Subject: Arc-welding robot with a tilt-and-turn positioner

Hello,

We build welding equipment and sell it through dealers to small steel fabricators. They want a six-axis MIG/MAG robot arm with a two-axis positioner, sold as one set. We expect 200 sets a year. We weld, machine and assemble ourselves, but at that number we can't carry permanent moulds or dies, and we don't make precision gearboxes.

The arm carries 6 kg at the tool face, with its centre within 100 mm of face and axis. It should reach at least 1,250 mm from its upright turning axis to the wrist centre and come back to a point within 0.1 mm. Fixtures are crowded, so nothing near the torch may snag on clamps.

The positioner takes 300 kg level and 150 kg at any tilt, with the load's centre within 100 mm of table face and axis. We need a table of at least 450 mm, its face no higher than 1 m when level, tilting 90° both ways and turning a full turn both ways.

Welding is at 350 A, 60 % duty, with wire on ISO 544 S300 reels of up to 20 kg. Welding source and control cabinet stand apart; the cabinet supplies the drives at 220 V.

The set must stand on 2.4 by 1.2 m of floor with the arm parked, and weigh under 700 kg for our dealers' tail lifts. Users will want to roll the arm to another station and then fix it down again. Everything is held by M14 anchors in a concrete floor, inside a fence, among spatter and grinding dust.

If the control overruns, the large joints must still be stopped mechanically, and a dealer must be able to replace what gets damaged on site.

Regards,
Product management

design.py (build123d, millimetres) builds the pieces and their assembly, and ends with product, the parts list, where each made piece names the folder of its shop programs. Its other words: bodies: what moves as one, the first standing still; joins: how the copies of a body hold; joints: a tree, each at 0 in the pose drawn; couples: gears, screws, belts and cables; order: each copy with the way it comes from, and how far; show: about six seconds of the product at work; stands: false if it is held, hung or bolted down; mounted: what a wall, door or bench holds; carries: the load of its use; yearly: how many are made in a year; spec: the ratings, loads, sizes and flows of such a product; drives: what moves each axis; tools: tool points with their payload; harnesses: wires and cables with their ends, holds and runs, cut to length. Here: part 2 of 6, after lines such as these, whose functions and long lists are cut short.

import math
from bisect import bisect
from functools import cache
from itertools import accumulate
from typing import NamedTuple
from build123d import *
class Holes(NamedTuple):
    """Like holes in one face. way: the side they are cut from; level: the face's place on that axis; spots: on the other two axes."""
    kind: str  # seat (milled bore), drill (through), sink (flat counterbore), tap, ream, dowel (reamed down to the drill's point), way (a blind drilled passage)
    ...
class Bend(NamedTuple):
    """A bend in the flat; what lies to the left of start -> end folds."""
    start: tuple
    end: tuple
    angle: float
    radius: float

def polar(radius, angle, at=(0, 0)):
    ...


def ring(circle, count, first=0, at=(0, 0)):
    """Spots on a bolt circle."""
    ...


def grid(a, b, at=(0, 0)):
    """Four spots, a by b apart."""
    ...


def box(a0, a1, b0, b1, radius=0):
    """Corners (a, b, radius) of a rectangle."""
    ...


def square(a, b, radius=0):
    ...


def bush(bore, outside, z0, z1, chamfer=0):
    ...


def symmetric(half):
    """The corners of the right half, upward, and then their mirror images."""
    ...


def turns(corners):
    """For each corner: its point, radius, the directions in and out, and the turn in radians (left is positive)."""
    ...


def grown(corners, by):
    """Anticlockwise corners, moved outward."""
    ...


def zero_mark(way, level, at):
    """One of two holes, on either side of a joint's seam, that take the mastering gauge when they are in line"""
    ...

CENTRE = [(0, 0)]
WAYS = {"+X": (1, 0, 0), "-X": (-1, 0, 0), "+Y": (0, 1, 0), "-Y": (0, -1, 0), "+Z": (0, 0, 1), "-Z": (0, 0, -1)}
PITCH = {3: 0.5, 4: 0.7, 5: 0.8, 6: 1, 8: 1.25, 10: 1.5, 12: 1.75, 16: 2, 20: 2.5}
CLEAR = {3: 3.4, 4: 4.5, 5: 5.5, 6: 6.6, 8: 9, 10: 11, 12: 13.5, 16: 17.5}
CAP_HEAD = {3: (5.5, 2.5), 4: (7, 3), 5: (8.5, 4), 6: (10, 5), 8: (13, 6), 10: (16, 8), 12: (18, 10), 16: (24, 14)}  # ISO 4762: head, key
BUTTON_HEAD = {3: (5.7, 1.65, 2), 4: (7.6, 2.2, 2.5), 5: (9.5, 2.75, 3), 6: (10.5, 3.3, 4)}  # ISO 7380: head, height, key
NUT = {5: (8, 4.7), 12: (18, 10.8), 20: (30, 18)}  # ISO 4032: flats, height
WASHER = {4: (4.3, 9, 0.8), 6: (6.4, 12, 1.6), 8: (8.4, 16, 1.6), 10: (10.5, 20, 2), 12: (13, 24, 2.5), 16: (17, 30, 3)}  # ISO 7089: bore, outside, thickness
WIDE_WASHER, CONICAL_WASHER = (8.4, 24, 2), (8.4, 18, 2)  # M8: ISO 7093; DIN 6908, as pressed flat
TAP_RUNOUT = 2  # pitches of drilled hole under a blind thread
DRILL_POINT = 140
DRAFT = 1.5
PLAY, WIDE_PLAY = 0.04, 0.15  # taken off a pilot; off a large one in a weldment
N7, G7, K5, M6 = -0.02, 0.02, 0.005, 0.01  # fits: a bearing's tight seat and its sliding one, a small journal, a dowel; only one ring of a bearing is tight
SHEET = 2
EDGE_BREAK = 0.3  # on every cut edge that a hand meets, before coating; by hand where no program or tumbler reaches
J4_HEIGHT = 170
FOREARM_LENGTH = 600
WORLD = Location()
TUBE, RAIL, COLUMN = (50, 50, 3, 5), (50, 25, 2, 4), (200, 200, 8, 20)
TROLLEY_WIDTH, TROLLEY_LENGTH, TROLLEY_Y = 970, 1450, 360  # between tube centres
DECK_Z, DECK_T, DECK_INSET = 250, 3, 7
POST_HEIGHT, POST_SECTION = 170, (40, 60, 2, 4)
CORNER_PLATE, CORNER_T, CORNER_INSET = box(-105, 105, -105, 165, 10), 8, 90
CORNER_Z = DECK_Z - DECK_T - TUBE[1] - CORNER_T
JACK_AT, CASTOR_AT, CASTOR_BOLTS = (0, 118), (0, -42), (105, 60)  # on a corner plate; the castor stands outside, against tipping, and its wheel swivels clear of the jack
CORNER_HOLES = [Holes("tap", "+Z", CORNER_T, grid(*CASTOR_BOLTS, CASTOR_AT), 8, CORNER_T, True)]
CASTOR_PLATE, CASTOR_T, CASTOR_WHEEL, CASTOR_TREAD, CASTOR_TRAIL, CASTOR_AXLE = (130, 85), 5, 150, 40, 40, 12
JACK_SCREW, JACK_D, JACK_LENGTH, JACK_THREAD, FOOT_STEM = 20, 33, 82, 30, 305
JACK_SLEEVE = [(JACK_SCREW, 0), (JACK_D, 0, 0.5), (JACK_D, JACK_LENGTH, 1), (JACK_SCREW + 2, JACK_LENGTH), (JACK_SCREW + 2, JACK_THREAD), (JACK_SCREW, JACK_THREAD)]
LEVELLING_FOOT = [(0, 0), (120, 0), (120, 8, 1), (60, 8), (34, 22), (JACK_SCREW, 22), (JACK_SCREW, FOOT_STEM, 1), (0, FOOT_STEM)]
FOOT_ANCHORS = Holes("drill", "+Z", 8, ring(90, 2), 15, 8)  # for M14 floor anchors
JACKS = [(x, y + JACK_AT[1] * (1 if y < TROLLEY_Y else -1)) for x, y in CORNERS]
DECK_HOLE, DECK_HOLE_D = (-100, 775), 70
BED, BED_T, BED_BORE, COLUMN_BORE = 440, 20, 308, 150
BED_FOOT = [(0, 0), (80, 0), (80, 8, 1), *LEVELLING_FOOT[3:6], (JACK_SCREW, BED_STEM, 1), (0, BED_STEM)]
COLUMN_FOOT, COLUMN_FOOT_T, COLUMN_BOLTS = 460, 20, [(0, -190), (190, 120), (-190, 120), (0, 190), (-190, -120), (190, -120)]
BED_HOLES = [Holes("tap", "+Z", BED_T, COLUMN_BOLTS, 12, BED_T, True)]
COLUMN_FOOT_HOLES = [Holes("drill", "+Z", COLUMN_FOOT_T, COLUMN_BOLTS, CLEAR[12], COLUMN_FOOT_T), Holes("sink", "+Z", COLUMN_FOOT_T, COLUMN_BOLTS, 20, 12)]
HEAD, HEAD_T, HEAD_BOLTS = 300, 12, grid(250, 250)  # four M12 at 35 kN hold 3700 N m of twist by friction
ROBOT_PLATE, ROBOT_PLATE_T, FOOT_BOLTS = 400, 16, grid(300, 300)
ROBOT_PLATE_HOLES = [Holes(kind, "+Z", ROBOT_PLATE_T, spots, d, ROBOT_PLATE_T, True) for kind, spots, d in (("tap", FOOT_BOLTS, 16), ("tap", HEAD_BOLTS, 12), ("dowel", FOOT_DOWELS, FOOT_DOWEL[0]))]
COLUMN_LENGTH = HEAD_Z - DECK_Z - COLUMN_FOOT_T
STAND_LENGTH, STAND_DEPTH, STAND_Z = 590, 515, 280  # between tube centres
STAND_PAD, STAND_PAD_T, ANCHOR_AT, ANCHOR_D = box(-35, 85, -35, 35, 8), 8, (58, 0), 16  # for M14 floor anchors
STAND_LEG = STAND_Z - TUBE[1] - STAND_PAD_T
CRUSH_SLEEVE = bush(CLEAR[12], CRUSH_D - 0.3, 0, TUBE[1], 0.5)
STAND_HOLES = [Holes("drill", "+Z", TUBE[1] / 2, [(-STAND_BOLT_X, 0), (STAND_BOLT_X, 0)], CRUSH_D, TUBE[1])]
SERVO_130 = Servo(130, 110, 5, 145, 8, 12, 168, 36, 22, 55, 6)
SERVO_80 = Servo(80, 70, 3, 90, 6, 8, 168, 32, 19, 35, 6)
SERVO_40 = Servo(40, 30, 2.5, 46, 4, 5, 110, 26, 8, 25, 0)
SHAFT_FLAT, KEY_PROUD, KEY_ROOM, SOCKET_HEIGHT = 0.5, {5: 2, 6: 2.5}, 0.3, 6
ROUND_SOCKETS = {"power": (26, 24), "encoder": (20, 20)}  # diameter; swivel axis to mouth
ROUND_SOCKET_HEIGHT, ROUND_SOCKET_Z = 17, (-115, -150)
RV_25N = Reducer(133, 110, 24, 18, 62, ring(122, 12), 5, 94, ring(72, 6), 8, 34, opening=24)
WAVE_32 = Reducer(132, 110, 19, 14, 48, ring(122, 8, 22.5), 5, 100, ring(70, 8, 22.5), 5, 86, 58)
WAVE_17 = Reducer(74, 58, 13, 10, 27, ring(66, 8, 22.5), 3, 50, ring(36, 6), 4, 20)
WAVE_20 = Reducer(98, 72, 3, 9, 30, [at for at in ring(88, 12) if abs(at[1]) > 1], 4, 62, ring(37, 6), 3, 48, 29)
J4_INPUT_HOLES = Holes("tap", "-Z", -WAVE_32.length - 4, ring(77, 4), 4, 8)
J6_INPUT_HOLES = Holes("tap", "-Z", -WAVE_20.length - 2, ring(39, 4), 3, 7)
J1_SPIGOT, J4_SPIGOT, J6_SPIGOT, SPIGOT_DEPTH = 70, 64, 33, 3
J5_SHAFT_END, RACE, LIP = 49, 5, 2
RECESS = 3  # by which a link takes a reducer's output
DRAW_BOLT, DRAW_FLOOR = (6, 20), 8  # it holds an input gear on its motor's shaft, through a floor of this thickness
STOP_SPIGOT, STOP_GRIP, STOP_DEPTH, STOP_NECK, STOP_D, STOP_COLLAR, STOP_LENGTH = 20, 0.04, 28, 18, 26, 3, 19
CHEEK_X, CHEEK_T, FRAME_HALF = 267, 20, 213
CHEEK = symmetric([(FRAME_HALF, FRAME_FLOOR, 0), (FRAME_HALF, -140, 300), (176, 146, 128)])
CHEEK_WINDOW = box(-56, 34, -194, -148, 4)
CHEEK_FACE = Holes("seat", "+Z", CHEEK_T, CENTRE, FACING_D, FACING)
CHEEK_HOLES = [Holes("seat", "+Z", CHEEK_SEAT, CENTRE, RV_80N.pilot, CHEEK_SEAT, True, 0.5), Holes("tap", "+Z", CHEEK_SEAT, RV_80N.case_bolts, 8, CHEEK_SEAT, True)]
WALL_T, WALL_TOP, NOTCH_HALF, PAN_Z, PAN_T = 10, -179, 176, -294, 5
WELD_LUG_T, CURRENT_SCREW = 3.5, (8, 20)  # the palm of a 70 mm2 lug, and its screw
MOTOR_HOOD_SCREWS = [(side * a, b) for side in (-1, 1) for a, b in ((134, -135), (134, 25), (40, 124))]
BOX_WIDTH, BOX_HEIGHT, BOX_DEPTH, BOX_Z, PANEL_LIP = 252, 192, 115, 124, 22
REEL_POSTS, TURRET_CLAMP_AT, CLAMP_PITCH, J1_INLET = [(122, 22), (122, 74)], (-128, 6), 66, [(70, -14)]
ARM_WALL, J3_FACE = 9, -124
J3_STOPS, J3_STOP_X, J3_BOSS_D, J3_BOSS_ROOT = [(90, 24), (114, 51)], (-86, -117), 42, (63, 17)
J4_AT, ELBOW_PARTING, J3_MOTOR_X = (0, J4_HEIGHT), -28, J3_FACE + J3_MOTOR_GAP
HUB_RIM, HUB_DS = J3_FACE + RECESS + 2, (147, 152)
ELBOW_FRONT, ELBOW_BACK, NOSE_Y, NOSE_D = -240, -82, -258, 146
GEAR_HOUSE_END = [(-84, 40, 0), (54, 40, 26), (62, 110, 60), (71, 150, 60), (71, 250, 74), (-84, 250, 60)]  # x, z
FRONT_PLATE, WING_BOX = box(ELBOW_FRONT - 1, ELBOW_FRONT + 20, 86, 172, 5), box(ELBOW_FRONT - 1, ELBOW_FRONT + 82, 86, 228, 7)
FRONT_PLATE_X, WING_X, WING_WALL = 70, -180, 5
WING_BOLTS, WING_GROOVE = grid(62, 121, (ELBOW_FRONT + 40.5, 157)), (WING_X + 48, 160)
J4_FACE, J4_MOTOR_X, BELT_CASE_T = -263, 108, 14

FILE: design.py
BELT_COVER_H, BELT_COVER_BOLTS = 37, [(-58, 0), (10, 58), (10, -58), (88, 43), (88, -43)]
J4_PLATE, J4_PLATE_T, J4_PLATE_BOLTS = box(-60, 31, -30, 30, 4), 5, [(-52, -20), (-52, 20), (-42, 0)]  # about the motor
J4_BEARING = (65, 85, 10)
FEEDER_PAD_Z, FEEDER_BOLTS = 82, [(-62, 10), (-62, 60)]
J3_INLET = [(0, 52)]
ELBOW_MARKS = [zero_mark("+Z", HUB_DS[0] / 2 + 0.3, (HUB_RIM + 8, 0)), zero_mark("+Z", J4_HEIGHT + NOSE_D / 2, (0, NOSE_Y + 8))]
J3_MOTOR_SEAT = Holes("seat", "+X", J3_MOTOR_X, CENTRE, SERVO_80.pilot, 16, True, 0.5)
JUNCTION_IN, JUNCTION_OUT, ELBOW_CLAMP_AT, ELBOW_CLAMP_ANGLE, LID_T = (-200, 170), (-122, 174), (-92, 88), 52, 6
LID_GROMMET, ELBOW_TIES = (44, 50), Holes("tap", "-X", GEAR_HOUSE_END[0][0], [(-91, 164), (-91, 186)], 5, 9)  # the ties hold the welding lead and the harness behind the junction box
LID = [(-238.5, 88.5, 4), (-175, 88.5, 10), (-114, 44, 5), (-54, 122, 5), (-160.5, 200, 20), (-160.5, 225.5, 4), (-238.5, 225.5, 4)]
LID_HOLES = [Holes("tap", "+Z", LID_T, ring(CLAMP_PITCH, 2, ELBOW_CLAMP_ANGLE, ELBOW_CLAMP_AT), 5, LID_T, True)]
ELBOW_HOLES = [Holes("seat", "-X", HUB_RIM, CENTRE, RV_25N.outside + 2, J3_FACE + RV_25N.back - HUB_RIM, lead=1), Holes("seat", "-X", J3_FACE + RV_25N.back, CENTRE, RV_25N.pilot, 46, lead=0.5),
               Holes("tap", "-X", J3_FACE + RV_25N.back, RV_25N.case_bolts, 5, 14), Holes("tap", "-X", WING_X, WING_BOLTS, 4, 8),
               *[holes for x, at in zip(J3_STOP_X, J3_STOPS) for holes in (Holes("sink", "-X", x - 2, [at], STOP_D, 2), Holes("ream", "-X", x, [at], STOP_SPIGOT, ELBOW_PARTING - x, True, 0.5))],  # open behind, to drive a bent pin out
               J3_MOTOR_SEAT, Holes("tap", "+X", J3_MOTOR_X, ring(SERVO_80.circle, 4, 45), 6, 11.5), Holes("tap", "+X", ELBOW_PARTING, J3_INLET, 6, 8, True),
               Holes("seat", "-Y", NOSE_Y, [J4_AT], WAVE_32.outside + 2, J4_FACE + WAVE_32.back - NOSE_Y, lead=1), Holes("seat", "-Y", J4_FACE + WAVE_32.back, [J4_AT], WAVE_32.pilot, 18, True, 0.5),
               Holes("tap", "-Y", J4_FACE + WAVE_32.back, ring(122, 8, 22.5, J4_AT), 5, 13),
               Holes("seat", "+Y", ELBOW_BACK, [J4_AT], J4_BEARING[1] + G7, J4_BEARING[2], lead=0.5), Holes("seat", "+Y", ELBOW_BACK - J4_BEARING[2], [J4_AT], 80, 5, True),
               Holes("tap", "+Y", ELBOW_BACK, [(x, J4_HEIGHT + z) for x, z in BELT_COVER_BOLTS], 4, 9),
               Holes("tap", "+Y", ELBOW_BACK, [(J4_MOTOR_X + x, J4_HEIGHT + z) for x, z in J4_PLATE_BOLTS], 5, 9),
               Holes("seat", "+Y", WING_BOX[1][0], [JUNCTION_OUT], LID_GROMMET[1], WING_WALL + 3, True), ELBOW_TIES,
               Holes("tap", "+Z", FEEDER_PAD_Z, FEEDER_BOLTS, 8, 14)]
GUIDE_BORE, GUIDE_D, GUIDE_BOLTS, BELT_COVER_TIES = 50, 56, ring(70, 3), [(-30, -44), (42, -40)]
GUIDE_SEAT, TIE_BOSS_T = BELT_COVER_H - 1.5, 6
BELT_COVER_HOLES = [Holes("drill", "+Z", BELT_COVER_H, BELT_COVER_BOLTS, CLEAR[4], BELT_COVER_H), Holes("sink", "+Z", BELT_COVER_H, BELT_COVER_BOLTS, 8, 4),
                    Holes("seat", "+Z", BELT_COVER_H, CENTRE, 81, BELT_COVER_H - GUIDE_SEAT), Holes("seat", "+Z", GUIDE_SEAT, CENTRE, GUIDE_D, 8, True, 0.5), Holes("tap", "+Z", GUIDE_SEAT, GUIDE_BOLTS, 4, 8, True),
                    Holes("tap", "+Z", BELT_COVER_H, BELT_COVER_TIES, 5, TIE_BOSS_T, True)]
GUIDE_TUBE = [(GUIDE_BORE, -200, 1.5), (GUIDE_D - 0.2, -200, 0.5), (GUIDE_D - 0.2, 0), (80, 0), (80, 5, 1), (GUIDE_BORE, 5, 2.5)]
GUIDE_HOLES = [Holes("drill", "+Z", 5, GUIDE_BOLTS, CLEAR[4], 5)]
J4_TUBE_Y = J4_FACE - J4_INPUT_HOLES.level
J4_SHOULDER = ELBOW_BACK - J4_BEARING[2] - J4_TUBE_Y
J4_TUBE = [(WAVE_32.bore, -SPIGOT_DEPTH, 0.5), (J4_SPIGOT - PLAY, -SPIGOT_DEPTH, 0.5), (J4_SPIGOT - PLAY, 0), (WAVE_32.core, 0, 0.5), (WAVE_32.core, 5, 0.5), (69, 5), (69, J4_SHOULDER),
           (J4_BEARING[0] + 0.02, J4_SHOULDER), (J4_BEARING[0] + 0.02, J4_SHOULDER + 10, 0.3), (64 - PLAY, J4_SHOULDER + 10), (64 - PLAY, J4_SHOULDER + 32, 0.5), (WAVE_32.bore, J4_SHOULDER + 32, 0.5)]
J4_TUBE_HOLES = [Holes("drill", "-Z", 0, J4_INPUT_HOLES.spots, CLEAR[4], 5)]

# HTD 5M belts and pulleys
BELT_PITCH, BELT_WIDTH, BELT_BACK, PITCH_LINE, GROOVE, GROOVE_DEPTH, PULLEY_FACE = 5, 9, 1.7, 0.57, 3.2, 2.2, 10
J4_TEETH, J4_MOTOR_TEETH, WRIST_TEETH = 52, 26, 20
PULLEY_HUB, RING_SEAT, RING_GRIP = 8, 22, 0.07
J4_BELT_Z, J4_PULLEY_BORE = 11, 64
J4_KEY, J4_KEY_SEAT = (5, 3, 16), 1.9  # DIN 6885-3, for thin walls: width, height, length; 240 N at J4's peak put 20 MPa on the hub
J4_KEY_Z, J4_KEY_FLOOR = J4_SHOULDER + J4_BEARING[2] + J4_BELT_Z, (J4_PULLEY_BORE - PLAY) / 2 - J4_KEY_SEAT

# Wire feeder, on the elbow
FEEDER_X, BRACKET_T, FEEDER_PLATE_T = -26, 5, 3
BRACKET_X = FEEDER_X - FEEDER_PLATE_T
FEEDER_PLATE, FEEDER_BUSH_D, FEEDER_BUSH_T = [(16, 98, 4), (84, 98, 4), (84, 110, 4), (45, 162, 4), (16, 162, 4)], 9, 2  # the feeder is live: plate and bushes part it from the arm
FEEDER_BRACKET, BRACKET_FOOT = (-6, 110, 156), 51  # from y, to y, top
BRACKET_TIE = Holes("tap", "+Z", BRACKET_T, [(-64, 104)], 5, BRACKET_T, True)  # holds the gas hose
FEEDER_THREADS, FEEDER_STUD = Holes("tap", "-X", FEEDER_X, [(34, 144), (52, 122)], 6, 10), Holes("tap", "-X", FEEDER_X, [(44, 196)], 8, 16)
FEEDER_PLATE_HOLES = [Holes("drill", "+Z", FEEDER_PLATE_T, FEEDER_THREADS.spots, CLEAR[6], FEEDER_PLATE_T)]
FEEDER_NOSE, FEEDER_SOCKET, FEEDER_GAS = (0, 14, J4_HEIGHT), (-86, 83, 165), (6, 150, 122)

# Forearm, about the wrist centre; +y runs back to the elbow
FORK_IN, FORK_OUT, FORK_ROOT, FORK_CROWN = 58, 76, 136, 5
FOREARM_SIDE = [(-44, -44, 43.5), (40, -44, 150), (150, -20, 300), (312, -12, 20), (312, 98, 12), (152, 103.5, 300), (36, 44, 60), (-44, 44, 43.5)]  # y, z
COVER_FACE = [(-35, -35, 34.5), (25, -35, 60), (105, -2, 200), (305, 14, 10), (305, 91, 8), (158, 95, 290), (36, 35, 60), (-35, 35, 34.5)]
COVER_HEIGHTS = (9, 27, 32)
BELLY = [(50, -36, 30, -70, 70, 4), (130, -43, 40, -72, 72, 3.2), (240, -54, 54, -72, 72, 2.4), (295, -61, 61, -67, 67, 2.1), (326, -63, 63, -63, 63, 2)]  # y, z, z, x, x, fullness
ROOT_FACE = FOREARM_LENGTH + J4_FACE
ROOT_D, ROOT_T, ROOT_WEB = 138, 18, 13
CHANNEL, CHANNEL_END = 84, 300
SIDE_POCKETS = [([(54, -26, 6), (128, -14, 6), (128, 62, 6), (54, 32, 6)], 13), ([(145, -2, 5), (286, -2, 5), (286, 18, 5), (145, 18, 5)], 22)]  # corners, depth
WRIST_MOTOR_Z, WRIST_BELTS = 66, (475, 650)  # J5, J6
MOTOR_ROOM, LEAD_HOLE = box(152, 293, WRIST_MOTOR_Z - 21.5, WRIST_MOTOR_Z + 21.5, 6), box(-30, 30, 197, 266, 8)
# The motors are plugged through the lead hole. A dished lid, bedded in sealant, then shuts it and squeezes the slit grommet that grips and seals their leads
ROOM_FLOOR, ROOM_LID, ROOM_LID_H, ROOM_LID_FLOOR = 37.5, box(-36, 36, 185, 284, 12), 15, 2  # the floor stays above the driver for J4's output screws
ROOM_LID_THREADS = Holes("tap", "-Z", ROOM_FLOOR, grid(44, 85, (0, 233.5)), 4, MOTOR_ROOM[0][1] - ROOM_FLOOR, True)
ROOM_LID_HOLES = [Holes("drill", "-Z", 0, ROOM_LID_THREADS.spots, CLEAR[4], ROOM_LID_H), Holes("sink", "-Z", 0, ROOM_LID_THREADS.spots, 8, 6)]
LEAD_GROMMET, LEAD_GROMMET_Y, LEAD_BORE, LEAD_NOTCH = (22, 14, 10), 275, 9.5, 13  # width, height, thickness
GROMMET_SEAT = square(*LEAD_GROMMET[::2], 2.5)
BELT_SPANS = [(length - WRIST_TEETH * BELT_PITCH) / 2 for length in WRIST_BELTS]
WRIST_MOTORS = [(math.sqrt(span ** 2 - WRIST_MOTOR_Z ** 2), WRIST_MOTOR_Z) for span in BELT_SPANS]
WRIST_PLATE = [(-29, -49, 4), (21.5, -49, 4), (21.5, -24, 3), (121, -24, 4), (121, 21.5, 4), (106, 24, 0), (-14, 24, 0), (-29, 21.5, 4)]  # it laps the motor room's window all round, wherever it is set
WRIST_PLATE_T, WRIST_PLATE_BOLTS = 4, [(-13, -32), (13, -32), (0, -42)]
SIDE_COVER_BOLTS, SIDE_COVER_SEAT = [(43, -38.5), (22, 39.7), (165, -15.2), (303.6, -3.6), (307.7, 84), (121, 80.3)], 10
TIP_BORE, SEAT_BOLTS = 44, ring(55, 3, 75)
J5_FACE = 53
FOREARM_MARKS = [zero_mark("+Z", ROOT_D / 2, (0, ROOT_FACE - 5)), zero_mark("-Y", FOREARM_SIDE[0][0] - 2.5, (FORK_IN + 5, 0))]
FOREARM_HOLES = [Holes("seat", "+Y", ROOT_FACE + RECESS, CENTRE, WAVE_32.output, RECESS, lead=0.5), Holes("seat", "+Y", ROOT_FACE, CENTRE, 56, ROOT_WEB, True),
                 Holes("drill", "+Y", ROOT_FACE, WAVE_32.output_bolts, CLEAR[5], ROOT_WEB),
                 ROOM_LID_THREADS,
                 Holes("seat", "+X", FORK_OUT, CENTRE, WAVE_17.outside + 1, WAVE_17.flange, lead=0.5), Holes("seat", "+X", FORK_OUT - WAVE_17.flange, CENTRE, WAVE_17.pilot, 10, True, 0.3),
                 Holes("tap", "+X", FORK_OUT - WAVE_17.flange, WAVE_17.case_bolts, 3, 10, True),
                 Holes("seat", "-X", -FORK_OUT, CENTRE, TIP_BORE, FORK_OUT - FORK_IN, True, 0.5), Holes("tap", "-X", -FORK_OUT, SEAT_BOLTS, 4, 10),
                 *[Holes("tap", way, side * FORK_OUT, SIDE_COVER_BOLTS + [(y + a, z + b) for a, b in WRIST_PLATE_BOLTS], 4, 10) for way, side, (y, z) in zip(("+X", "-X"), (1, -1), WRIST_MOTORS)]]

# Wrist, about its centre
WRIST_HALF, WRIST_D, DRUM_TOP, J6_FACE = 55, 98, -62, -122
DRUM_FLOOR, DRUM_ROOF = J6_FACE + WAVE_20.back, -76
J6_PINION_TEETH, J6_GEAR_TEETH = 18, 48  # module 1; the pinion's pocket leaves a sealing land of 4.5 under the reducer's flange
J6_PINION_X = -(J6_PINION_TEETH + J6_GEAR_TEETH) / 2
TOWER_FACE, TOWER_R, CAP_BOLTS, CAP_SEAT = -22, 31, ring(51, 8, 22.5), square(88, 76)
LUG_X, LUG_R, LUG_WIDTH, LUG_END = 43, 34, 52, -108
TOWER = symmetric([(22, DRUM_FLOOR, 0), (TOWER_R, -TOWER_R, 100), (TOWER_R, TOWER_R - 1, TOWER_R - 1), (0, TOWER_R, 0)])
LUG_PAD = symmetric([(LUG_WIDTH / 2 + 1, DRUM_FLOOR, 0), (LUG_WIDTH / 2 + 1, DRUM_TOP - 2, 3), (0, DRUM_TOP - 1, 0)])
LUG_BOLTS, LUG_DOWELS = grid(24, 16, (0, -79)), ring(42, 2, 0, (0, -79))
LUG_SLOT, LUG_SLOT_TRAVEL = 5.04, 1  # the lug takes one dowel in a reamed hole and the other in a slot, which takes up the error of their pitch
WRIST_BEARING, SMALL_BEARING, J6_SEAL = (30, 42, 7), (8, 16, 5), (28, 37, 4)
SMALL_SEAT, BEARING_FLANGE = SMALL_BEARING[1] + G7, (18, 1.1)  # the F688's flange bears on the pocket's roof, and so sets the depth of the pinion's mitre gear
MITRE_TEETH, MITRE_BACK, MITRE_FACE = 20, 20, 4
MITRE_THREAD = Holes("tap", "+X", 7.5, [(0, -16)], 3, 4.5, True)
PINION_SHOULDER = DRUM_ROOF - BEARING_FLANGE[1]
SPACER_LENGTH = -MITRE_BACK - PINION_SHOULDER - 2 * SMALL_BEARING[2]
SPACER_SCREW = (0, -52)
WRIST_HOLES = [Holes("seat", "-Z", DRUM_FLOOR, CENTRE, WAVE_20.pilot, 19, lead=0.5), Holes("seat", "-Z", DRUM_FLOOR + 19, CENTRE, 58, DRUM_ROOF - DRUM_FLOOR - 19),
               Holes("seat", "-Z", DRUM_ROOF, CENTRE, J6_SEAL[1], J6_SEAL[2], lead=0.5), Holes("seat", "-Z", DRUM_ROOF + J6_SEAL[2], CENTRE, 32, 12, True),
               Holes("seat", "-Z", DRUM_FLOOR, [(J6_PINION_X, 0)], J6_PINION_TEETH + 4, DRUM_ROOF - DRUM_FLOOR), Holes("ream", "-Z", DRUM_ROOF, [(J6_PINION_X, 0)], SMALL_SEAT, 60, True, 0.3),
               Holes("tap", "-Z", DRUM_FLOOR, WAVE_20.case_bolts, 4, 9),
               Holes("seat", "-X", -WRIST_HALF, CENTRE, WRIST_BEARING[1] + N7, WRIST_BEARING[2], lead=0.5), Holes("seat", "-X", WRIST_BEARING[2] - WRIST_HALF, CENTRE, 40, 26, True),
               Holes("tap", "-X", -WRIST_HALF, [SPACER_SCREW], 4, 15, True),
               Holes("tap", "+X", TOWER_FACE, CAP_BOLTS, 3, 6), Holes("tap", "+X", LUG_X, LUG_BOLTS, 5, 11), Holes("ream", "+X", LUG_X, LUG_DOWELS, 5, 8)]
LUG_T = WRIST_HALF - LUG_X
WRIST_MARK, LUG_MARK = zero_mark("-Y", -WRIST_D / 2, (0, DRUM_FLOOR + 18)), zero_mark("-X", -LUG_R, (0, LUG_T / 2))  # J5 is mastered square to the forearm
LUG_HOLES = [Holes("seat", "+Z", LUG_T, CENTRE, WAVE_17.output, WRIST_HALF - J5_FACE, lead=0.3), Holes("drill", "+Z", J5_FACE - LUG_X, WAVE_17.output_bolts, CLEAR[4], J5_FACE - LUG_X),
             Holes("drill", "+Z", LUG_T, LUG_BOLTS, CLEAR[5], LUG_T), Holes("sink", "+Z", LUG_T, LUG_BOLTS, 10, 5.5), Holes("ream", "+Z", LUG_T, LUG_DOWELS[:1], 5, LUG_T, True),
             Holes("sink", "-Z", 0, WAVE_17.output_bolts, 8, 4.5)]
GEAR_CAP = [(34, -2), (40 - PLAY, -2, 0.3), (40 - PLAY, 0), (60, 0), (60, 3, 0.5), (42, 3), (42, 6, 2), (0, 6), (0, 1.5), (34, 1.5)]
CAP_HOLES = [Holes("drill", "+Z", 3, CAP_BOLTS, CLEAR[3], 3)]
SEAT_NOSE, SEAT_T = WRIST_HALF - FORK_OUT, 4
SEAT_FLOAT, SHIM_T, SEAT_D = 0.6, 0.5, 66  # the reducer locates the wrist and the 6806 slides on the nose; the shim is chosen to set the cross shaft's mitre gear
INNER_BEARING_Z = MITRE_BACK - J6_PINION_X - FORK_OUT
BEARING_SEAT = [(24, SEAT_NOSE - WRIST_BEARING[2], 0.3), (WRIST_BEARING[0] - G7, SEAT_NOSE - WRIST_BEARING[2], 0.5), (WRIST_BEARING[0] - G7, SEAT_NOSE + SEAT_FLOAT), (33.5, SEAT_NOSE + SEAT_FLOAT), (33.5, SEAT_NOSE + 1.5),
                (TIP_BORE - PLAY, SEAT_NOSE + 1.5, 0.5), (TIP_BORE - PLAY, SHIM_T), (SEAT_D, SHIM_T), (SEAT_D, SEAT_T, 0.5), (SMALL_SEAT, SEAT_T, 0.3), (SMALL_SEAT, SEAT_T - SMALL_BEARING[2]), (14, SEAT_T - SMALL_BEARING[2]),
                (14, INNER_BEARING_Z + SMALL_BEARING[2]), (SMALL_SEAT, INNER_BEARING_Z + SMALL_BEARING[2]), (SMALL_SEAT, INNER_BEARING_Z, 0.3), (24, INNER_BEARING_Z)]
SEAT_HOLES = [Holes("drill", "+Z", SEAT_T, [(a, -b) for a, b in SEAT_BOLTS], CLEAR[4], SEAT_T)]
SMALL_SHAFT, JOURNAL, CROSS_SHAFT_LENGTH = SMALL_BEARING[0], SMALL_BEARING[0] + K5, 59
CROSS_SHAFT_FLATS, PINION_FLATS = [(0, 10), (CROSS_SHAFT_LENGTH - 10, CROSS_SHAFT_LENGTH)], [(-19, -9)]
J6_GEAR_Z = J6_FACE - J6_INPUT_HOLES.level
J6_PINION = [(0, J6_GEAR_Z), (J6_PINION_TEETH + 2, J6_GEAR_Z), (J6_PINION_TEETH + 2, J6_GEAR_Z + 10), (10.5, J6_GEAR_Z + 10), (10.5, PINION_SHOULDER), (JOURNAL, PINION_SHOULDER),
             (JOURNAL, -MITRE_BACK), (SMALL_SHAFT - G7, -MITRE_BACK), (SMALL_SHAFT - G7, -9, 0.5), (0, -9)]
J6_GEAR = [(WAVE_20.bore, -SPIGOT_DEPTH), (J6_SPIGOT - PLAY, -SPIGOT_DEPTH, 0.3), (J6_SPIGOT - PLAY, 0), (45, 0), (45, 1), (J6_GEAR_TEETH + 2, 1), (J6_GEAR_TEETH + 2, 9), (WAVE_20.bore, 9, 0.3)]
J6_GEAR_HOLES = [Holes("drill", "+Z", 9, J6_INPUT_HOLES.spots, CLEAR[3], 9)]
FLANGE_D, FLANGE_T, TOOL_PILOT, TOOL_RECESS, TOOL_BOLTS, FLANGE_BORE = 70, 10, 55, 45, ring(62, 6, 15), 24
TOOL_FLANGE = [(FLANGE_BORE, J6_FACE - DRUM_TOP + 4, 1), (J6_SEAL[0], J6_FACE - DRUM_TOP + 4, 0.5), (J6_SEAL[0], -8), (WAVE_20.bore - PLAY, -8), (WAVE_20.bore - PLAY, 0), (FLANGE_D, 0, 0.5), (FLANGE_D, FLANGE_T, 0.5),
               (TOOL_PILOT - PLAY, FLANGE_T), (TOOL_PILOT - PLAY, FLANGE_T + 3, 0.5), (TOOL_RECESS, FLANGE_T + 3, 0.5), (TOOL_RECESS, 5), (FLANGE_BORE, 5, 0.5)]
TOOL_PIN_AT, TOOL_PIN = [polar(31, 45)], (4, 20)  # it clocks adapter and torch, and is ceramic so as not to bridge the adapter
FLANGE_HOLES = [Holes("drill", "+Z", 5, WAVE_20.output_bolts, CLEAR[3], 5), Holes("tap", "+Z", FLANGE_T, TOOL_BOLTS, 4, FLANGE_T, True), Holes("ream", "+Z", FLANGE_T, TOOL_PIN_AT, TOOL_PIN[0], 5.5)]
FLANGE_MARK = zero_mark("+Y", FLANGE_D / 2, (0, FLANGE_T / 2))

# Torch, from the tool face
# The adapter keeps the welding current out of the wrist, and no screw passes both. The wrist's screws lie 5 deep in pockets that the torch's flange shuts;
# the torch's own screws end in blind threads, over 1.5 mm of laminate.
TORCH_ADAPTER_T, TORCH_ADAPTER_D, ADAPTER_SEAT, TORCH_FLANGE_T = 13, 74, 4, 3
TORCH_BOLTS, TORCH_FACE = [polar(31, angle) for angle in (105, 165, 285, 345)], TORCH_ADAPTER_T + TORCH_FLANGE_T
TORCH_ADAPTER = [(TOOL_PILOT, 0, 0.3), (TORCH_ADAPTER_D, 0, 2), (TORCH_ADAPTER_D, TORCH_ADAPTER_T, 0.5), (22, TORCH_ADAPTER_T, 0.3), (22, 3.5), (TOOL_PILOT, 3.5)]
TORCH_ADAPTER_HOLES = [Holes("drill", "+Z", TORCH_ADAPTER_T, TOOL_BOLTS, CLEAR[4], TORCH_ADAPTER_T), Holes("sink", "+Z", TORCH_ADAPTER_T, TOOL_BOLTS, 7.5, TORCH_ADAPTER_T - ADAPTER_SEAT),
                       Holes("tap", "+Z", TORCH_ADAPTER_T, TORCH_BOLTS, 4, 9.5), Holes("ream", "+Z", TORCH_ADAPTER_T, TOOL_PIN_AT, TOOL_PIN[0], TORCH_ADAPTER_T, True)]
SENSOR_Z, SENSOR_END, BOOT_END, HOLDER_END = 58, 100, 112, 158
NECK_D, NECK_STRAIGHT, NECK_R, NECK_ANGLE, NECK_TAIL = 16, 180, 80, 27, 32
COLLAR_LENGTH, NOZZLE_LENGTH, STICK_OUT, GAS_WAY = 12, 64, 12, 7
NOZZLE_SEAT, NOZZLE_THREAD, NOZZLE_GRIP = 30, 15, 6
# The cloth boot covers the sensors' leads, which lie up to 30 from the axis; cords draw its ends tight on the torch's flange and neck
MOUNT_BOOT = [(TORCH_ADAPTER_D, 6), (TORCH_ADAPTER_D + 2, 6), (TORCH_ADAPTER_D + 2, 131), (52, 158), (NECK_D + 2, 169), (NECK_D + 2, 178), (NECK_D, 178), (NECK_D, 168), (50, 157), (TORCH_ADAPTER_D, 130)]  # tapered, so that the nozzle meets the table first

# Cable hardware and the encoder board
CLAMP, CONDUIT_D, CONDUIT_PITCH = (78, 24, 14), 22, 30  # one half of a twin clamp
CLAMP_HOLES = [Holes("drill", "+Z", CLAMP[2], ring(CLAMP_PITCH, 2), CLEAR[5], CLAMP[2])]
PILLAR, LONG_PILLAR, STANDOFF = (5, 8, 55), (5, 10, 70), 12  # thread, flats, length; length
EARTH_LUG_T, LOCK_WASHER = 0.8, (5.3, 10, 0.6)
TIE_MOUNT, TIE_STUD = (14, 12, 8), 5
DECK_GROMMET = (62, DECK_HOLE_D)
IDLE_CHEEK_TIES = [(-30, -215), (30, -215)]

PAN_HOLES = [Holes("tap", "+Z", PAN_T, [(-60, 70)], 5, PAN_T, True)]
BOARD, BOARD_T, BOARD_BOLTS, BOARD_AT = (140, 62), 1.6, grid(130, 52) + ring(52, 2, 90), (-30, 52)
CELL_HOLDER_PEGS = [(9.75, 18), (56.2, 6)]
BOX_FLOOR_HOLES = [Holes("drill", "-Y", -BOX_HEIGHT / 2, [(BOARD_AT[0] + a, BOARD_AT[1] + b) for a, b in BOARD_BOLTS], CLEAR[3], SHEET)]
STANDOFF_THREAD = Holes("tap", "+Z", STANDOFF, CENTRE, 3, STANDOFF, True)
SOCKET_FLANGE, SOCKET_TOP, SOCKET_BACK, HOOD_TOP, HOOD_EAR = 4, 24, 14, 70, 6


# ---------------------------------------------------------------- sketches and features

def point(axis, level, a, b):
    """The point at this level on the axis; a and b lie on the other two, in the order x, y, z."""
    return {"X": (level, a, b), "Y": (a, level, b), "Z": (a, b, level)}[axis[-1]]


def facing(way, level, at=(0, 0), turn=0):
    """A place on a face, with its z pointing that way."""
    return Plane(point(way, level, *at), x_dir=(0, 1, 0) if way[1] == "X" else (1, 0, 0), z_dir=WAYS[way]).location * Rot(0, 0, turn)


def on(axis, level, sketch):
    """The sketch laid square to an axis, looking along it."""
    return {"X": Plane.YZ.offset(level), "Y": Plane.XZ.offset(-level), "Z": Plane.XY.offset(level)}[axis].location * (-sketch if axis == "Y" else sketch)


def outline(corners):
    """A sketch of straight lines through corners (a, b, radius), each rounded by its radius."""
    stops = []
    for here, radius, before, after, turn in turns(corners):
        back = radius * abs(math.tan(turn / 2))
        crown = here + (after - before).normalized() * radius * (1 / math.cos(turn / 2) - 1) if radius else None
        stops.append((here - before * back, crown, here + after * back))
    edges = []
    for (start, crown, end), following in zip(stops, stops[1:] + stops[:1]):
        edges += [Edge.make_three_point_arc(start, crown, end)] if crown is not None else []
        edges += [Edge.make_line(end, following[0])] if (following[0] - end).length > 1e-6 else []
    face = Face(Wire(edges))
    return face if face.normal_at().Z > 0 else -face


def hull(*circles):
    """A sketch round circles (a, b, radius) that are given anticlockwise, with tangents between them."""
    normals = [math.degrees(math.atan2(q[1] - p[1], q[0] - p[0]) - math.acos((p[2] - q[2]) / math.dist(p[:2], q[:2]))) for p, q in zip(circles, circles[1:] + circles[:1])]
    edges = []
    for k, (p, q) in enumerate(zip(circles, circles[1:] + circles[:1])):
        first, sweep = normals[k - 1], (normals[k] - normals[k - 1]) % 360
        edges += [Edge.make_three_point_arc(*(polar(p[2], first + sweep * f, p) for f in (0, 0.5, 1))), Edge.make_line(polar(p[2], normals[k], p), polar(q[2], normals[k], q))]
    return Face(Wire(edges))


def disc(d, at=(0, 0)):
    return Pos(*at) * Face(Wire.make_circle(d / 2))


def discs(d, spots):
    return [disc(d, at) for at in spots]


def hexagon(flats):
    return outline(ring(flats / math.cos(math.pi / 6), 6))


def pierced(sketch, *windows):
    return sketch.cut(*windows).faces()[0]


def chamfered(steps):
    """A turned section (diameter, height, chamfer) as points (radius, height)."""
    points = []
    for here, size, before, after, _ in turns([(s[0] / 2, *s[1:]) for s in steps]):
        points += [here - before * size, here + after * size] if size else [here]
    return [(p.X, p.Y) for p in points]


def profile(steps, place=WORLD):
    """The sketch of a turned section, beside the z axis of its place."""
    return place * (Plane.XZ.location * outline(chamfered(steps)))


def axis_of(place):
    return Axis.Z.located(place)


def drafted(axis, corners, *levels, parting=0, angle=DRAFT):
    """Sketches for a loft that narrows to both sides of the parting."""
    return [on(axis, level, outline(grown(corners, -abs(level - parting) * math.tan(math.radians(angle))))) for level in levels]


def hole_section(holes):
    d, depth = holes.d, holes.depth
    mouth = [(0, 0), (d + 2 * holes.lead, 0), (d, -holes.lead)] if holes.lead else [(0, 0), (d, 0)]
    if holes.kind in ("tap", "ream") and not holes.through:
        core, more = (d - PITCH[d], TAP_RUNOUT * PITCH[d]) if holes.kind == "tap" else (d - 0.2, 1)
        return mouth + [(d, -depth), (core, -depth), (core, -depth - more), (0, -depth - more - core / 2 / math.tan(math.radians(DRILL_POINT / 2)))]
    return mouth + [(d, -depth), (0, -depth - (holes.kind in ("dowel", "way")) * d / 2 / math.tan(math.radians(DRILL_POINT / 2)))]


def cut_holes(*patterns):
    """The hole feature: cuts each pattern from the piece that is being built."""
    tools = [(holes, Solid.revolve(profile(hole_section(holes)), 360, Axis.Z)) for holes in patterns]
    if tools:
        add([facing(holes.way, holes.level, at) * tool for holes, tool in tools for at in holes.spots], mode=Mode.SUBTRACT)


def break_edges(faces, where=lambda middle: True):
    """The deburring feature: chamfers the outlines of these faces of the piece that is being built, but not where they run into each other."""
    rims = [edge for face in faces for edge in face.outer_wire().edges()]
    chamfer([edge for edge in rims if sum(edge.is_same(other) for other in rims) == 1 and where(edge.center())], EDGE_BREAK)


def k_factor(radius, thickness):
    return 0.38 if radius <= thickness else 0.43 if radius <= 3 * thickness else 0.5


def allowance(angle, radius, thickness):
    return math.radians(abs(angle)) * (radius + k_factor(radius, thickness) * thickness)


def setback(thickness, angle=90):
    """From the outer corner of a bend of one thickness' radius, back to its line in the flat."""
    return 2 * thickness * math.tan(math.radians(angle / 2)) - allowance(angle, thickness, thickness) / 2


def folded(blank, thickness, bends):
    """The sheet-metal feature: flanges and bends of a blank. Bends are listed from the fixed face outward."""
    zones = []
    for bend in bends:
        start, end = Vector(bend.start), Vector(bend.end)
        across = Vector(0, 0, 1).cross(end - start).normalized() * allowance(bend.angle, bend.radius, thickness) / 2
        zones.append((start, end, across))
    flats = blank.cut(*[Face(Wire.make_polygon([a - n, b - n, b + n, a + n])) for a, b, n in zones]).faces()
    nearest = lambda spot: min(range(len(flats)), key=lambda k: flats[k].distance_to(spot))
    places, solids, up = {}, [], Vector(0, 0, thickness)
    for bend, (a, b, n) in zip(bends, zones):
        parent = places.setdefault(nearest((a + b) / 2 - n), WORLD)
        hinge = a - n + Vector(0, 0, thickness + bend.radius if bend.angle > 0 else -bend.radius)
        along = (b - a) * math.copysign(1, bend.angle)
        solids.append(parent * Solid.revolve(Face(Wire.make_polygon([a - n, b - n, b - n + up, a - n + up])), abs(bend.angle), Axis(hinge, along)))
        places[nearest((a + b) / 2 + n)] = parent * Location(hinge, along, abs(bend.angle)) * Pos(-hinge - n * 2)
    return solids + [places[k] * Solid.extrude(flat, up) for k, flat in enumerate(flats)]


def unrolled(corners, width, thickness=SHEET):
    """Length and bends of a strip whose outside follows these corners anticlockwise, from the first to the last."""
    run, bends = math.dist(corners[0][:2], corners[1][:2]), []
    for k, (_, radius, _, _, turn) in list(enumerate(turns(corners)))[1:-1]:
        angle, back = math.degrees(turn), radius * abs(math.tan(turn / 2))
        inner = radius - thickness if turn > 0 else radius
        run += allowance(angle, inner, thickness) / 2 - back
        bends.append(Bend((run, width), (run, 0), angle, inner))
        run += allowance(angle, inner, thickness) / 2 - back + math.dist(corners[k][:2], corners[k + 1][:2])
    return run, bends


def strip_plane(axis, level, corners):
    """Where such a strip's flat lies. Its width runs from the level toward -x or -z, or toward +y."""
    a, b = (Vector(c[0], c[1]) for c in corners[:2])
    along = (b - a).normalized()
    return Plane(point(axis, level, a.X, a.Y), x_dir=point(axis, 0, along.X, along.Y), z_dir=point(axis, 0, -along.Y, along.X))


def plate(blank, thickness, *patterns):
    """A flat piece, from z = 0 up."""
    with BuildPart() as piece:
        extrude(blank, thickness, dir=(0, 0, 1))
        cut_holes(*patterns)
    return piece.part


def bent(blank, thickness, bends, plane=Plane.XY, patterns=()):
    with BuildPart() as piece:
        with Locations(plane.location):
            add(folded(blank, thickness, bends))
        cut_holes(*patterns)
    return piece.part


def turned(steps, *patterns):
    with BuildPart() as piece:
        revolve(profile(steps), Axis.Z)
        cut_holes(*patterns)
    return piece.part


def box_tube(section, length, mitres=(0, 0), patterns=()):
    """A hollow section along x, about its middle. A mitred end is longer on the +y side."""
    width, height, wall, radius = section
    with BuildPart() as tube:
        extrude(on("X", 0, pierced(outline(square(width, height, radius)), outline(square(width - 2 * wall, height - 2 * wall, radius - wall)))), length / 2 + width, both=True)
        for side, mitre in zip((-1, 1), mitres):
            split(bisect_by=Plane((side * length / 2, 0, 0), z_dir=(-side, math.tan(math.radians(mitre)), 0)))
        cut_holes(*patterns)
    return tube.part


@cache
def make_screw(standard, d, length):
    """Socket screws: cap head, button head or set screw."""
    with BuildPart() as screw:
        shank = [(0, -length), (d, -length, 0.12 * d), (d, 0)]
        if standard == "ISO4762":
            (head, key), top = CAP_HEAD[d], d
            revolve(profile(shank + [(head, 0), (head, top, 0.1 * d), (0, top)]), Axis.Z)
        elif standard == "ISO7380":
            head, top, key = BUTTON_HEAD[d]
            revolve(Plane.XZ.location * outline(chamfered(shank + [(head, 0)]) + [(head / 2, 0.15 * top), (0.37 * head, top, 0.55 * top), (0, top)]), Axis.Z)
        else:
            top, key = 0, d / 2
            revolve(profile(shank + [(0, 0)]), Axis.Z)
        extrude(on("Z", top, hexagon(key)), -0.42 * d, mode=Mode.SUBTRACT)
    return screw.part


@cache
def make_current_screw():
    """A cap screw with its two captive washers."""
    (_, conical, spring), (_, plain, thickness) = CONICAL_WASHER, WASHER[CURRENT_SCREW[0]]
    with BuildPart() as screw:
        add(make_screw("ISO4762", *CURRENT_SCREW))
        extrude(disc(conical), -spring)
        extrude(disc(plain), -spring - thickness)
    return screw.part


@cache
def make_nut(d):
    return plate(pierced(hexagon(NUT[d][0]), disc(d)), NUT[d][1])


@cache
def make_washer(bore, outside, thickness):
    return turned(bush(bore, outside, 0, thickness))


@cache
def make_inner_ring(bore, outside, width):
    return turned(bush(bore, bore + 0.32 * (outside - bore), 0, width, 0.3))


@cache
def make_outer_ring(bore, outside, width):
    """Outer ring, with balls and shields."""
    race, land = bore + 0.32 * (outside - bore) + 0.1, outside - 0.3 * (outside - bore)
    return turned([(race, 0.3), (land, 0.3), (land, 0), (outside, 0, 0.3), (outside, width, 0.3), (land, width), (land, width - 0.3), (race, width - 0.3)])


# ---------------------------------------------------------------- sculpted bodies

def section(x, y0, y1, z0, z1, n, mid, slope, side):
    """The outline across X at x: y0 to y1 wide at height mid, z0 to z1 high. n: 2 an ellipse, 3 full, 6 nearly square; (above, below) if they differ. Both halves lean in from mid by slope, the draft."""
    y, half, edges = (y0 + y1) / 2, (y1 - y0) / 2, []
    for high, power in zip((z1 - mid, z0 - mid), n if isinstance(n, tuple) else (n, n)):
        if abs(high) < 1e-6:
            edges.append(Edge.make_line((x, y1, mid), (x, y0, mid)))
            continue
        lean = min(slope * abs(high), 0.6 * half)
        turns = [k * math.pi / 400 for k in range(401)]
        rise = [abs(math.sin(t)) ** (2 / power) if 0 < k < 400 else 0 for k, t in enumerate(turns)]
        fine = [(x, y + (half - lean * r) * math.copysign(abs(math.cos(t)) ** (2 / power), math.cos(t)), mid + high * r) for t, r in zip(turns, rise)]
        run = [0, *accumulate(map(math.dist, fine, fine[1:]))]
        spots = [(bisect(run, s := run[-1] * k / 12) - 1, s) for k in range(1, 12)]
        points = [Vector(fine[0]), *(Vector(fine[i]) + (Vector(fine[i + 1]) - fine[i]) * ((s - run[i]) / (run[i + 1] - run[i])) for i, s in spots), Vector(fine[-1])]
        ways = [Vector(0, -lean, way * high).normalized() * (run[-1] / 12) for way in (1, -1)]
        edges.append(Edge.make_spline(points, ways, parameters=list(range(13)), scale=False))
    return Wire([edges[side < 0], Edge.make_line((x, y0, mid), (x, y1, mid))] if side else edges)


def rounded(s, depth, how):
    """Rows that close the end s over depth: a "dome", a barrel about "y" or "z" (which narrows at its tip, for draft), or "flat" with an edge of that radius."""
    x, y0, y1, z0, z1, n, mid = s
    y, out = (y0 + y1) / 2, []
    for f in (0.12, 0.2, 0.3, 0.4, 0.5, 0.6, 0.7, 0.8, 0.87, 0.93, 0.97, 0.99, 1):
        fy, fz = {"dome": (f, f), "y": (1, f), "z": (f, 1 - (1 - f) ** 4 * 1.3), "flat": (1, 1)}[how]
        edge = abs(depth) * (1 - f) * (how == "flat")
        out.append((x + depth * (1 - math.sqrt(1 - f * f)), y + (y0 - y) * fy + edge, y + (y1 - y) * fy - edge, mid + (z0 - mid) * fz + edge, mid + (z1 - mid) * fz - edge, n, mid))
    return out


def even(rows):
    """Rows at even steps, on curves that pass through the given ones and never overshoot them: a loft through uneven sections bulges."""
    flat = [(*r[:5], *(r[5] if isinstance(r[5], tuple) else (r[5], r[5])), r[6]) for r in rows]
    steps = [math.hypot(b[0] - a[0], max(abs(v - u) for u, v in zip(a[1:5], b[1:5]))) for a, b in zip(flat, flat[1:])]
    rates = [[(v - u) / h for u, v in zip(a, b)] for a, b, h in zip(flat, flat[1:], steps)]
    slopes = [rates[0], *([2 * p * q / (p + q) if p * q > 0 else 0 for p, q in zip(a, b)] for a, b in zip(rates, rates[1:])), rates[-1]]
    out, count = [], min(max(round(sum(steps) / 15), 20), 40)
    for i in range(count):
        s, k = i * sum(steps) / (count - 1), 0
        while k < len(steps) - 1 and s > steps[k]:
            s, k = s - steps[k], k + 1
        t, h = s / steps[k], steps[k]
        r = [(1 + 2 * t) * (1 - t) ** 2 * a + t * (1 - t) ** 2 * h * p + t * t * (3 - 2 * t) * b + t * t * (t - 1) * h * q for a, b, p, q in zip(flat[k], flat[k + 1], slopes[k], slopes[k + 1])]
        out.append((*r[:5], (r[5], r[6]), r[7]))
    return out


def laid(rows, wall, start, end, past):
    rows = [(*r[:5], r[5] if len(r) > 5 else 2.5, r[6] if len(r) > 6 else (r[3] + r[4]) / 2) for r in rows]
    if wall:
        slope = lambda k, i: (rows[min(k + 1, len(rows) - 1)][i] - rows[max(k - 1, 0)][i]) / (rows[min(k + 1, len(rows) - 1)][0] - rows[max(k - 1, 0)][0])
        rows = [(r[0], *(r[i] + wall * math.hypot(1, slope(k, i)) * (1 if i % 2 else -1) for i in range(1, 5)), *r[5:]) for k, r in enumerate(rows)]
    for way, how in ((1, start), (-1, end)):
        first, rest = (rows[0], rows[1:]) if way > 0 else (rows[-1], rows[-2::-1])
        first = (first[0] + way * (wall if how else -past * bool(wall)), *first[1:])
        rows = ((rounded(first, way * max(how[0] - wall, 1), how[1]) if how else [first]) + rest)[::way]
    return even(rows)


def body(rows, wall=0.0, start=None, end=None, side=0, past=1.0, draft=1.5, at=Plane.XY):
    """A smooth solid along X through rows (x, y0, y1, z0, z1, n, mid); n and mid may be left off; mid = z0 (a flat bottom) is for solid bodies with square or dome ends only.
    start, end: (depth, "dome", "y", "z" or "flat") closes that end inside the first or last x, round or with an edge radius, and the next row lies further in than depth; None cuts it square and leaves it open.
    With wall: the room inside, which runs past an open end. side: 1 or -1 gives only what lies above or below mid; a room then reaches 1 past it, so that a half shell is the one less the other. at: where X, Y and Z lie."""
    rows = [(*r[:6], r[6] - side * bool(wall)) for r in laid(rows, wall, start, end, past)]
    near = [(rows[max(k - 1, 0)], rows[min(k + 1, len(rows) - 1)]) for k in range(len(rows))]
    steep = [min(math.hypot(1, max(abs(b[1] - a[1]), abs(b[2] - a[2])) / (b[0] - a[0])), 4) for a, b in near]
    return Solid.make_loft([at * section(*r, math.tan(math.radians(draft)) * s, side) for r, s in zip(rows, steep)])


# ---------------------------------------------------------------- trolley, column and stand

def make_trolley_side():
    return box_tube(TUBE, TROLLEY_LENGTH, (45, 45))


def make_trolley_end():
    return box_tube(TUBE, TROLLEY_WIDTH, (45, 45))


def make_cross_tube():
    return box_tube(TUBE, TROLLEY_WIDTH - TUBE[0])


def make_side_rail():
    return box_tube(RAIL, TROLLEY_LENGTH + RAIL[0] / 2, (45, 0))


def make_front_rail():
    return box_tube(RAIL, TROLLEY_WIDTH, (45, 45))


def make_rail_post():
    return box_tube(POST_SECTION, POST_HEIGHT)


def make_deck():
    edge = TUBE[0] - 2 * DECK_INSET
    sheet = Pos(0, TROLLEY_Y) * outline(square(TROLLEY_WIDTH + edge, TROLLEY_LENGTH + edge, 3))
    return plate(pierced(sheet, *discs(16, COLUMN_BOLTS), *discs(JACK_D + 0.3, JACKS), disc(DECK_HOLE_D, DECK_HOLE)), DECK_T)


def make_bed_plate():
    return plate(pierced(outline(square(BED, BED, 10)), disc(BED_BORE)), BED_T, *BED_HOLES)


def make_corner_plate():
    return plate(pierced(outline(CORNER_PLATE), disc(JACK_SCREW + 2, JACK_AT)), CORNER_T, *CORNER_HOLES)


def make_jack_sleeve():
    return turned(JACK_SLEEVE)


def make_levelling_foot():
    with BuildPart() as foot:
        add(turned(LEVELLING_FOOT, FOOT_ANCHORS))
        extrude(on("Z", FOOT_STEM, pierced(disc(JACK_D), hexagon(14))), -14, mode=Mode.SUBTRACT)
    return foot.part


def make_bed_foot():
    with BuildPart() as foot:
        revolve(profile(BED_FOOT), Axis.Z)
        extrude(on("Z", BED_FOOT[4][1], hexagon(24)), 12)
    return foot.part


def make_castor_fork():
    """Top plate at z = 0, swivel head and fork with its axle."""
    axle = (CASTOR_TRAIL, CASTOR_WHEEL / 2 - CORNER_Z)
    with BuildPart() as fork:
        extrude(pierced(outline(square(*CASTOR_PLATE, 8)), *discs(CLEAR[8], grid(*CASTOR_BOLTS))), -CASTOR_T)
        revolve(profile(bush(0, 78, -24, -CASTOR_T, 3)), Axis.Z)
        extrude(on("X", 0, outline([(-36, -24, 0), (axle[0] - 12, axle[1] - 14, 10), (axle[0] + 16, axle[1] - 14, 10), (38, -24, 0)])), CASTOR_TREAD / 2 + 6, both=True)
        extrude(on("X", 0, outline(box(-60, 80, -CORNER_Z, -29))), CASTOR_TREAD / 2 + 1, both=True, mode=Mode.SUBTRACT)
        extrude(on("X", 0, disc(CASTOR_AXLE, axle)), CASTOR_TREAD / 2 + 10, both=True)
    return fork.part


def make_castor_wheel():
    half = CASTOR_TREAD / 2
    return turned([(CASTOR_AXLE + 0.1, -half), (CASTOR_WHEEL, -half, 4), (CASTOR_WHEEL, half, 4), (CASTOR_AXLE + 0.1, half)])


def make_column_tube():
    return box_tube(COLUMN, COLUMN_LENGTH)


def make_column_foot():
    return plate(pierced(outline(square(COLUMN_FOOT, COLUMN_FOOT, 40)), disc(COLUMN_BORE)), COLUMN_FOOT_T, *COLUMN_FOOT_HOLES)


def make_column_head():
    """Its round corners clear the tips of the robot's foot screws."""
    return plate(pierced(outline(square(HEAD, HEAD, 25)), disc(COLUMN_BORE), *discs(CLEAR[12], HEAD_BOLTS)), HEAD_T)


def make_robot_plate():
    return plate(outline(square(ROBOT_PLATE, ROBOT_PLATE, 8)), ROBOT_PLATE_T, *ROBOT_PLATE_HOLES)


def make_stand_beam():
    return box_tube(TUBE, STAND_LENGTH, (45, 45), STAND_HOLES)


def make_crush_sleeve():
    return turned(CRUSH_SLEEVE)


def make_stand_end():
    return box_tube(TUBE, STAND_DEPTH, (45, 45))


def make_stand_leg():
    return box_tube(TUBE, STAND_LEG)


def make_stand_pad():
    return plate(pierced(outline(STAND_PAD), disc(ANCHOR_D, ANCHOR_AT)), STAND_PAD_T)


# ---------------------------------------------------------------- bought drives

def servo_bolts(servo):
    return ring(servo.circle, 2 if servo.side == 40 else 4, 45)


def servo_sockets(servo):
    """Mouths of the power and the encoder socket; on the 130 frame, the seats of its angle sockets."""
    mouth, aside = servo.side / 2 + SOCKET_HEIGHT, 0.12 * servo.side * (servo.side > 60)
    power, encoder = ROUND_SOCKET_Z if servo == SERVO_130 else (servo.cap + 0.25 * servo.side + 4 - servo.length, servo.cap / 2 - servo.length)
    return [(mouth, aside, power), (mouth, -aside, encoder)]


def rotor_section(servo, gap=0):
    """Journals, magnet rotor and brake disc, with the gap that the case leaves round them."""
    journal, core, tail = servo.shaft + gap / 5, 0.5 * servo.side + 2 * gap, servo.tail
    steps = [(0, tail - 8 - gap), (journal, tail - 8 - gap)]
    for z0, z1 in ((tail + 8, tail + 12), (servo.stator_end + 4, -servo.flange - 6)):
        steps += [(journal, z0 - gap), (core, z0 - gap), (core, z1 + gap), (journal, z1 + gap)]
    return steps + [(journal, servo.shaft_length, 0.5), (0, servo.shaft_length)]


def servo_flange(servo):
    return (outline(square(servo.side, servo.side)) & disc(servo.circle + 2.4 * servo.screw)).faces()[0]


def servo_barrel(servo):
    """The frame's section, relieved for the screws' heads."""
    relief = CAP_HEAD[servo.screw][0] / 2 + 1
    return pierced(servo_flange(servo), *[hull((*at, relief), (1.3 * at[0], 1.3 * at[1], relief + 0.1 * servo.circle)) for at in ring(servo.circle, 4, 45)])


def add_socket(servo, which):
    (x, y, z), size = servo_sockets(servo)[which], ((26, 20) if servo.side > 100 else (17, 13))[which]
    extrude(on("X", x, Pos(y, z) * outline(square(size, size, 2))), -SOCKET_HEIGHT - 0.15 * servo.side)


@cache
def make_servo_case(servo):
    """Flange, end shield and stator."""
    side = servo.side
    with BuildPart() as case:
        extrude(pierced(servo_flange(servo), *discs(CLEAR[servo.screw], servo_bolts(servo))), servo.flange, dir=(0, 0, -1))
        extrude(servo_barrel(servo), -servo.stator_end, dir=(0, 0, -1))
        for seam in (0.2 * servo.tail, servo.stator_end):
            extrude(on("Z", seam, pierced(outline(square(side + 2, side + 2)), outline(square(side - 2, side - 2)))), 1, mode=Mode.SUBTRACT)
        revolve(profile(bush(0, servo.pilot - PLAY, -1, servo.pilot_height, 0.5)), Axis.Z)
        revolve(profile(rotor_section(servo, 0.5)), Axis.Z, mode=Mode.SUBTRACT)
    return case.part


@cache
def make_servo_brake(servo):
    """The spring-applied brake, with the power socket."""
    with BuildPart() as brake:
        extrude(on("Z", servo.tail, servo_barrel(servo)), servo.stator_end - servo.tail, dir=(0, 0, 1))
        add_socket(servo, 0)
        revolve(profile(rotor_section(servo, 0.5)), Axis.Z, mode=Mode.SUBTRACT)
    return brake.part


@cache
def make_servo_encoder(servo):
    with BuildPart() as encoder:
        loft(drafted("Z", square(0.8 * servo.side, 0.8 * servo.side, 0.2 * servo.side), servo.tail, -servo.length, parting=servo.tail, angle=3))
        add_socket(servo, 1)
        revolve(profile(rotor_section(servo, 0.5)), Axis.Z, mode=Mode.SUBTRACT)
    return encoder.part


def make_round_socket(name):
    """It swivels about z, and its mouth looks along +x."""
    d, reach = ROUND_SOCKETS[name]
    barrel = facing("+X", 0, (0, ROUND_SOCKET_HEIGHT))
    with BuildPart() as socket:
        extrude(outline(square(d, d, d / 4)), ROUND_SOCKET_HEIGHT + d / 2)
        revolve(profile(bush(0, d - 3, 0, reach, 0.5), barrel), axis_of(barrel))
    return socket.part


@cache
def make_servo_rotor(servo):
    radius = servo.shaft / 2
    with BuildPart() as rotor:
        revolve(profile(rotor_section(servo)), Axis.Z)
        if servo.key:
            extrude(on("X", radius + KEY_PROUD[servo.key], hull((0, 12, servo.key / 2 - 0.01), (0, servo.shaft_length - 5, servo.key / 2 - 0.01))), -servo.key)
        else:
            extrude(on("Z", 6, outline(box(radius - SHAFT_FLAT, radius + 1, -radius, radius))), servo.shaft_length, mode=Mode.SUBTRACT)
        cut_holes(*servo.end_holes)
    return rotor.part


def keyway(servo):
    return outline(box(0, servo.shaft / 2 + KEY_PROUD[servo.key] + KEY_ROOM, -servo.key / 2, servo.key / 2))


def raceway(unit, d, depth, gap=0):
    """A wall of this diameter from the front to the back, with the groove of the main bearing."""
    z0, z1 = -unit.front - 2 + gap, -unit.back + 2 - gap
    return [(d, z0), (d + depth, z0), (d + depth, z1), (d, z1), (d, -unit.length)]


def nose(unit):
    return -min(4, unit.front - 1)


def make_reducer_case(unit):
    pilot, bore, front = unit.pilot - PLAY, unit.output + 0.1, nose(unit)
    return turned([(bore + RACE, front), (bore + RACE, front - LIP), (bore, front - LIP), *raceway(unit, bore, RACE), (pilot, -unit.length, 0.5), (pilot, -unit.back),
                   (unit.outside, -unit.back, 0.5), (unit.outside, -unit.front, 0.5), (pilot, -unit.front), (pilot, front, 0.5)],
                  Holes("drill", "+Z", -unit.front, unit.case_bolts, CLEAR[unit.case_screw], unit.flange))


def make_reducer_bearing(unit):
    return turned(bush(unit.output + 0.1 - RACE, unit.output + 0.1 + RACE, 2 - unit.back, -unit.front - 2))


def make_reducer_seal(unit):
    """The output's seal; its lip is drawn 0.35 into the shaft."""
    lip, back, front = unit.output - PLAY - 0.7, unit.output + 0.1 + RACE, nose(unit)
    return turned([(lip, front - LIP + 0.5), (lip + 1.5, front - LIP), (back, front - LIP), (back, front), (lip + 1.5, front)])


def input_start(unit):
    return -unit.output_holes.depth - unit.output_screw


def input_collar(unit, gap=0):
    d, z0, z1 = unit.core + gap, 4 - unit.length - gap / 2, 8 - unit.length + gap / 2
    return [(d, z0), (d + 3, z0), (d + 3, z1), (d, z1)] if unit.bore else []


def make_reducer_output(unit):
    """A cycloidal unit without a bore is open in the middle, for its grease."""
    floor, d, bore = input_start(unit) + 0.1, unit.output - PLAY, unit.bore or unit.opening
    return turned([(bore, 0), (d, 0, 0.5), *raceway(unit, d, -RACE, 0.05), (unit.core + 0.1, -unit.length), *input_collar(unit, 0.1), (unit.core + 0.1, floor), (bore, floor)], unit.output_holes)


def make_input_gear(unit, servo, gap):
    """The input gear that comes with a cycloidal reducer, bored and keyed for its motor, and drawn onto the shaft's end by a bolt."""
    end, seat = servo.pilot_height + 2 - gap, servo.shaft_length + DRAW_FLOOR - gap
    with BuildPart() as gear:
        revolve(profile([(CLEAR[DRAW_BOLT[0]], end), (unit.core, end, 0.5), (unit.core, input_start(unit), 0.5), (11, input_start(unit)), (11, seat), (CLEAR[DRAW_BOLT[0]], seat)]), Axis.Z)
        for sketch in (disc(servo.shaft + 0.02), keyway(servo)):
            extrude(on("Z", end, sketch), servo.shaft_length - gap - end, mode=Mode.SUBTRACT)
    return gear.part


def make_hollow_input(unit, holes, spigot):
    floor = holes.level + SPIGOT_DEPTH + 0.5
    return turned([(spigot, holes.level, 0.5), (unit.core, holes.level, 0.5), *input_collar(unit), (unit.core, input_start(unit)), (unit.bore, input_start(unit)),
                   (unit.bore, floor), (spigot, floor)], holes)


def make_j5_wave_generator():
    shaft = SERVO_40.shaft
    with BuildPart() as generator:
        revolve(profile([(0, -J5_SHAFT_END), (shaft, -J5_SHAFT_END, 0.5), (shaft, -WAVE_17.length), (WAVE_17.core, -WAVE_17.length), (WAVE_17.core, input_start(WAVE_17)), (0, input_start(WAVE_17))]), Axis.Z)
        extrude(on("Z", -J5_SHAFT_END, outline(box(shaft / 2 - SHAFT_FLAT, shaft, -shaft, shaft))), 12, mode=Mode.SUBTRACT)
    return generator.part


# ---------------------------------------------------------------- positioner

def cheek_holes(cover_screws, ties=()):
    return CHEEK_HOLES + [Holes("tap", "+Z", CHEEK_T, cover_screws, 6, CHEEK_T, True)] + [Holes("tap", "+Z", CHEEK_T, ties, 5, 8)] * bool(ties)


def cheek_window():
    return outline([(-a, b, radius) for a, b, radius in CHEEK_WINDOW])


def make_drive_cheek():
    return plate(pierced(outline(CHEEK), cheek_window()), CHEEK_T, CHEEK_FACE, *cheek_holes(MOTOR_HOOD_SCREWS))
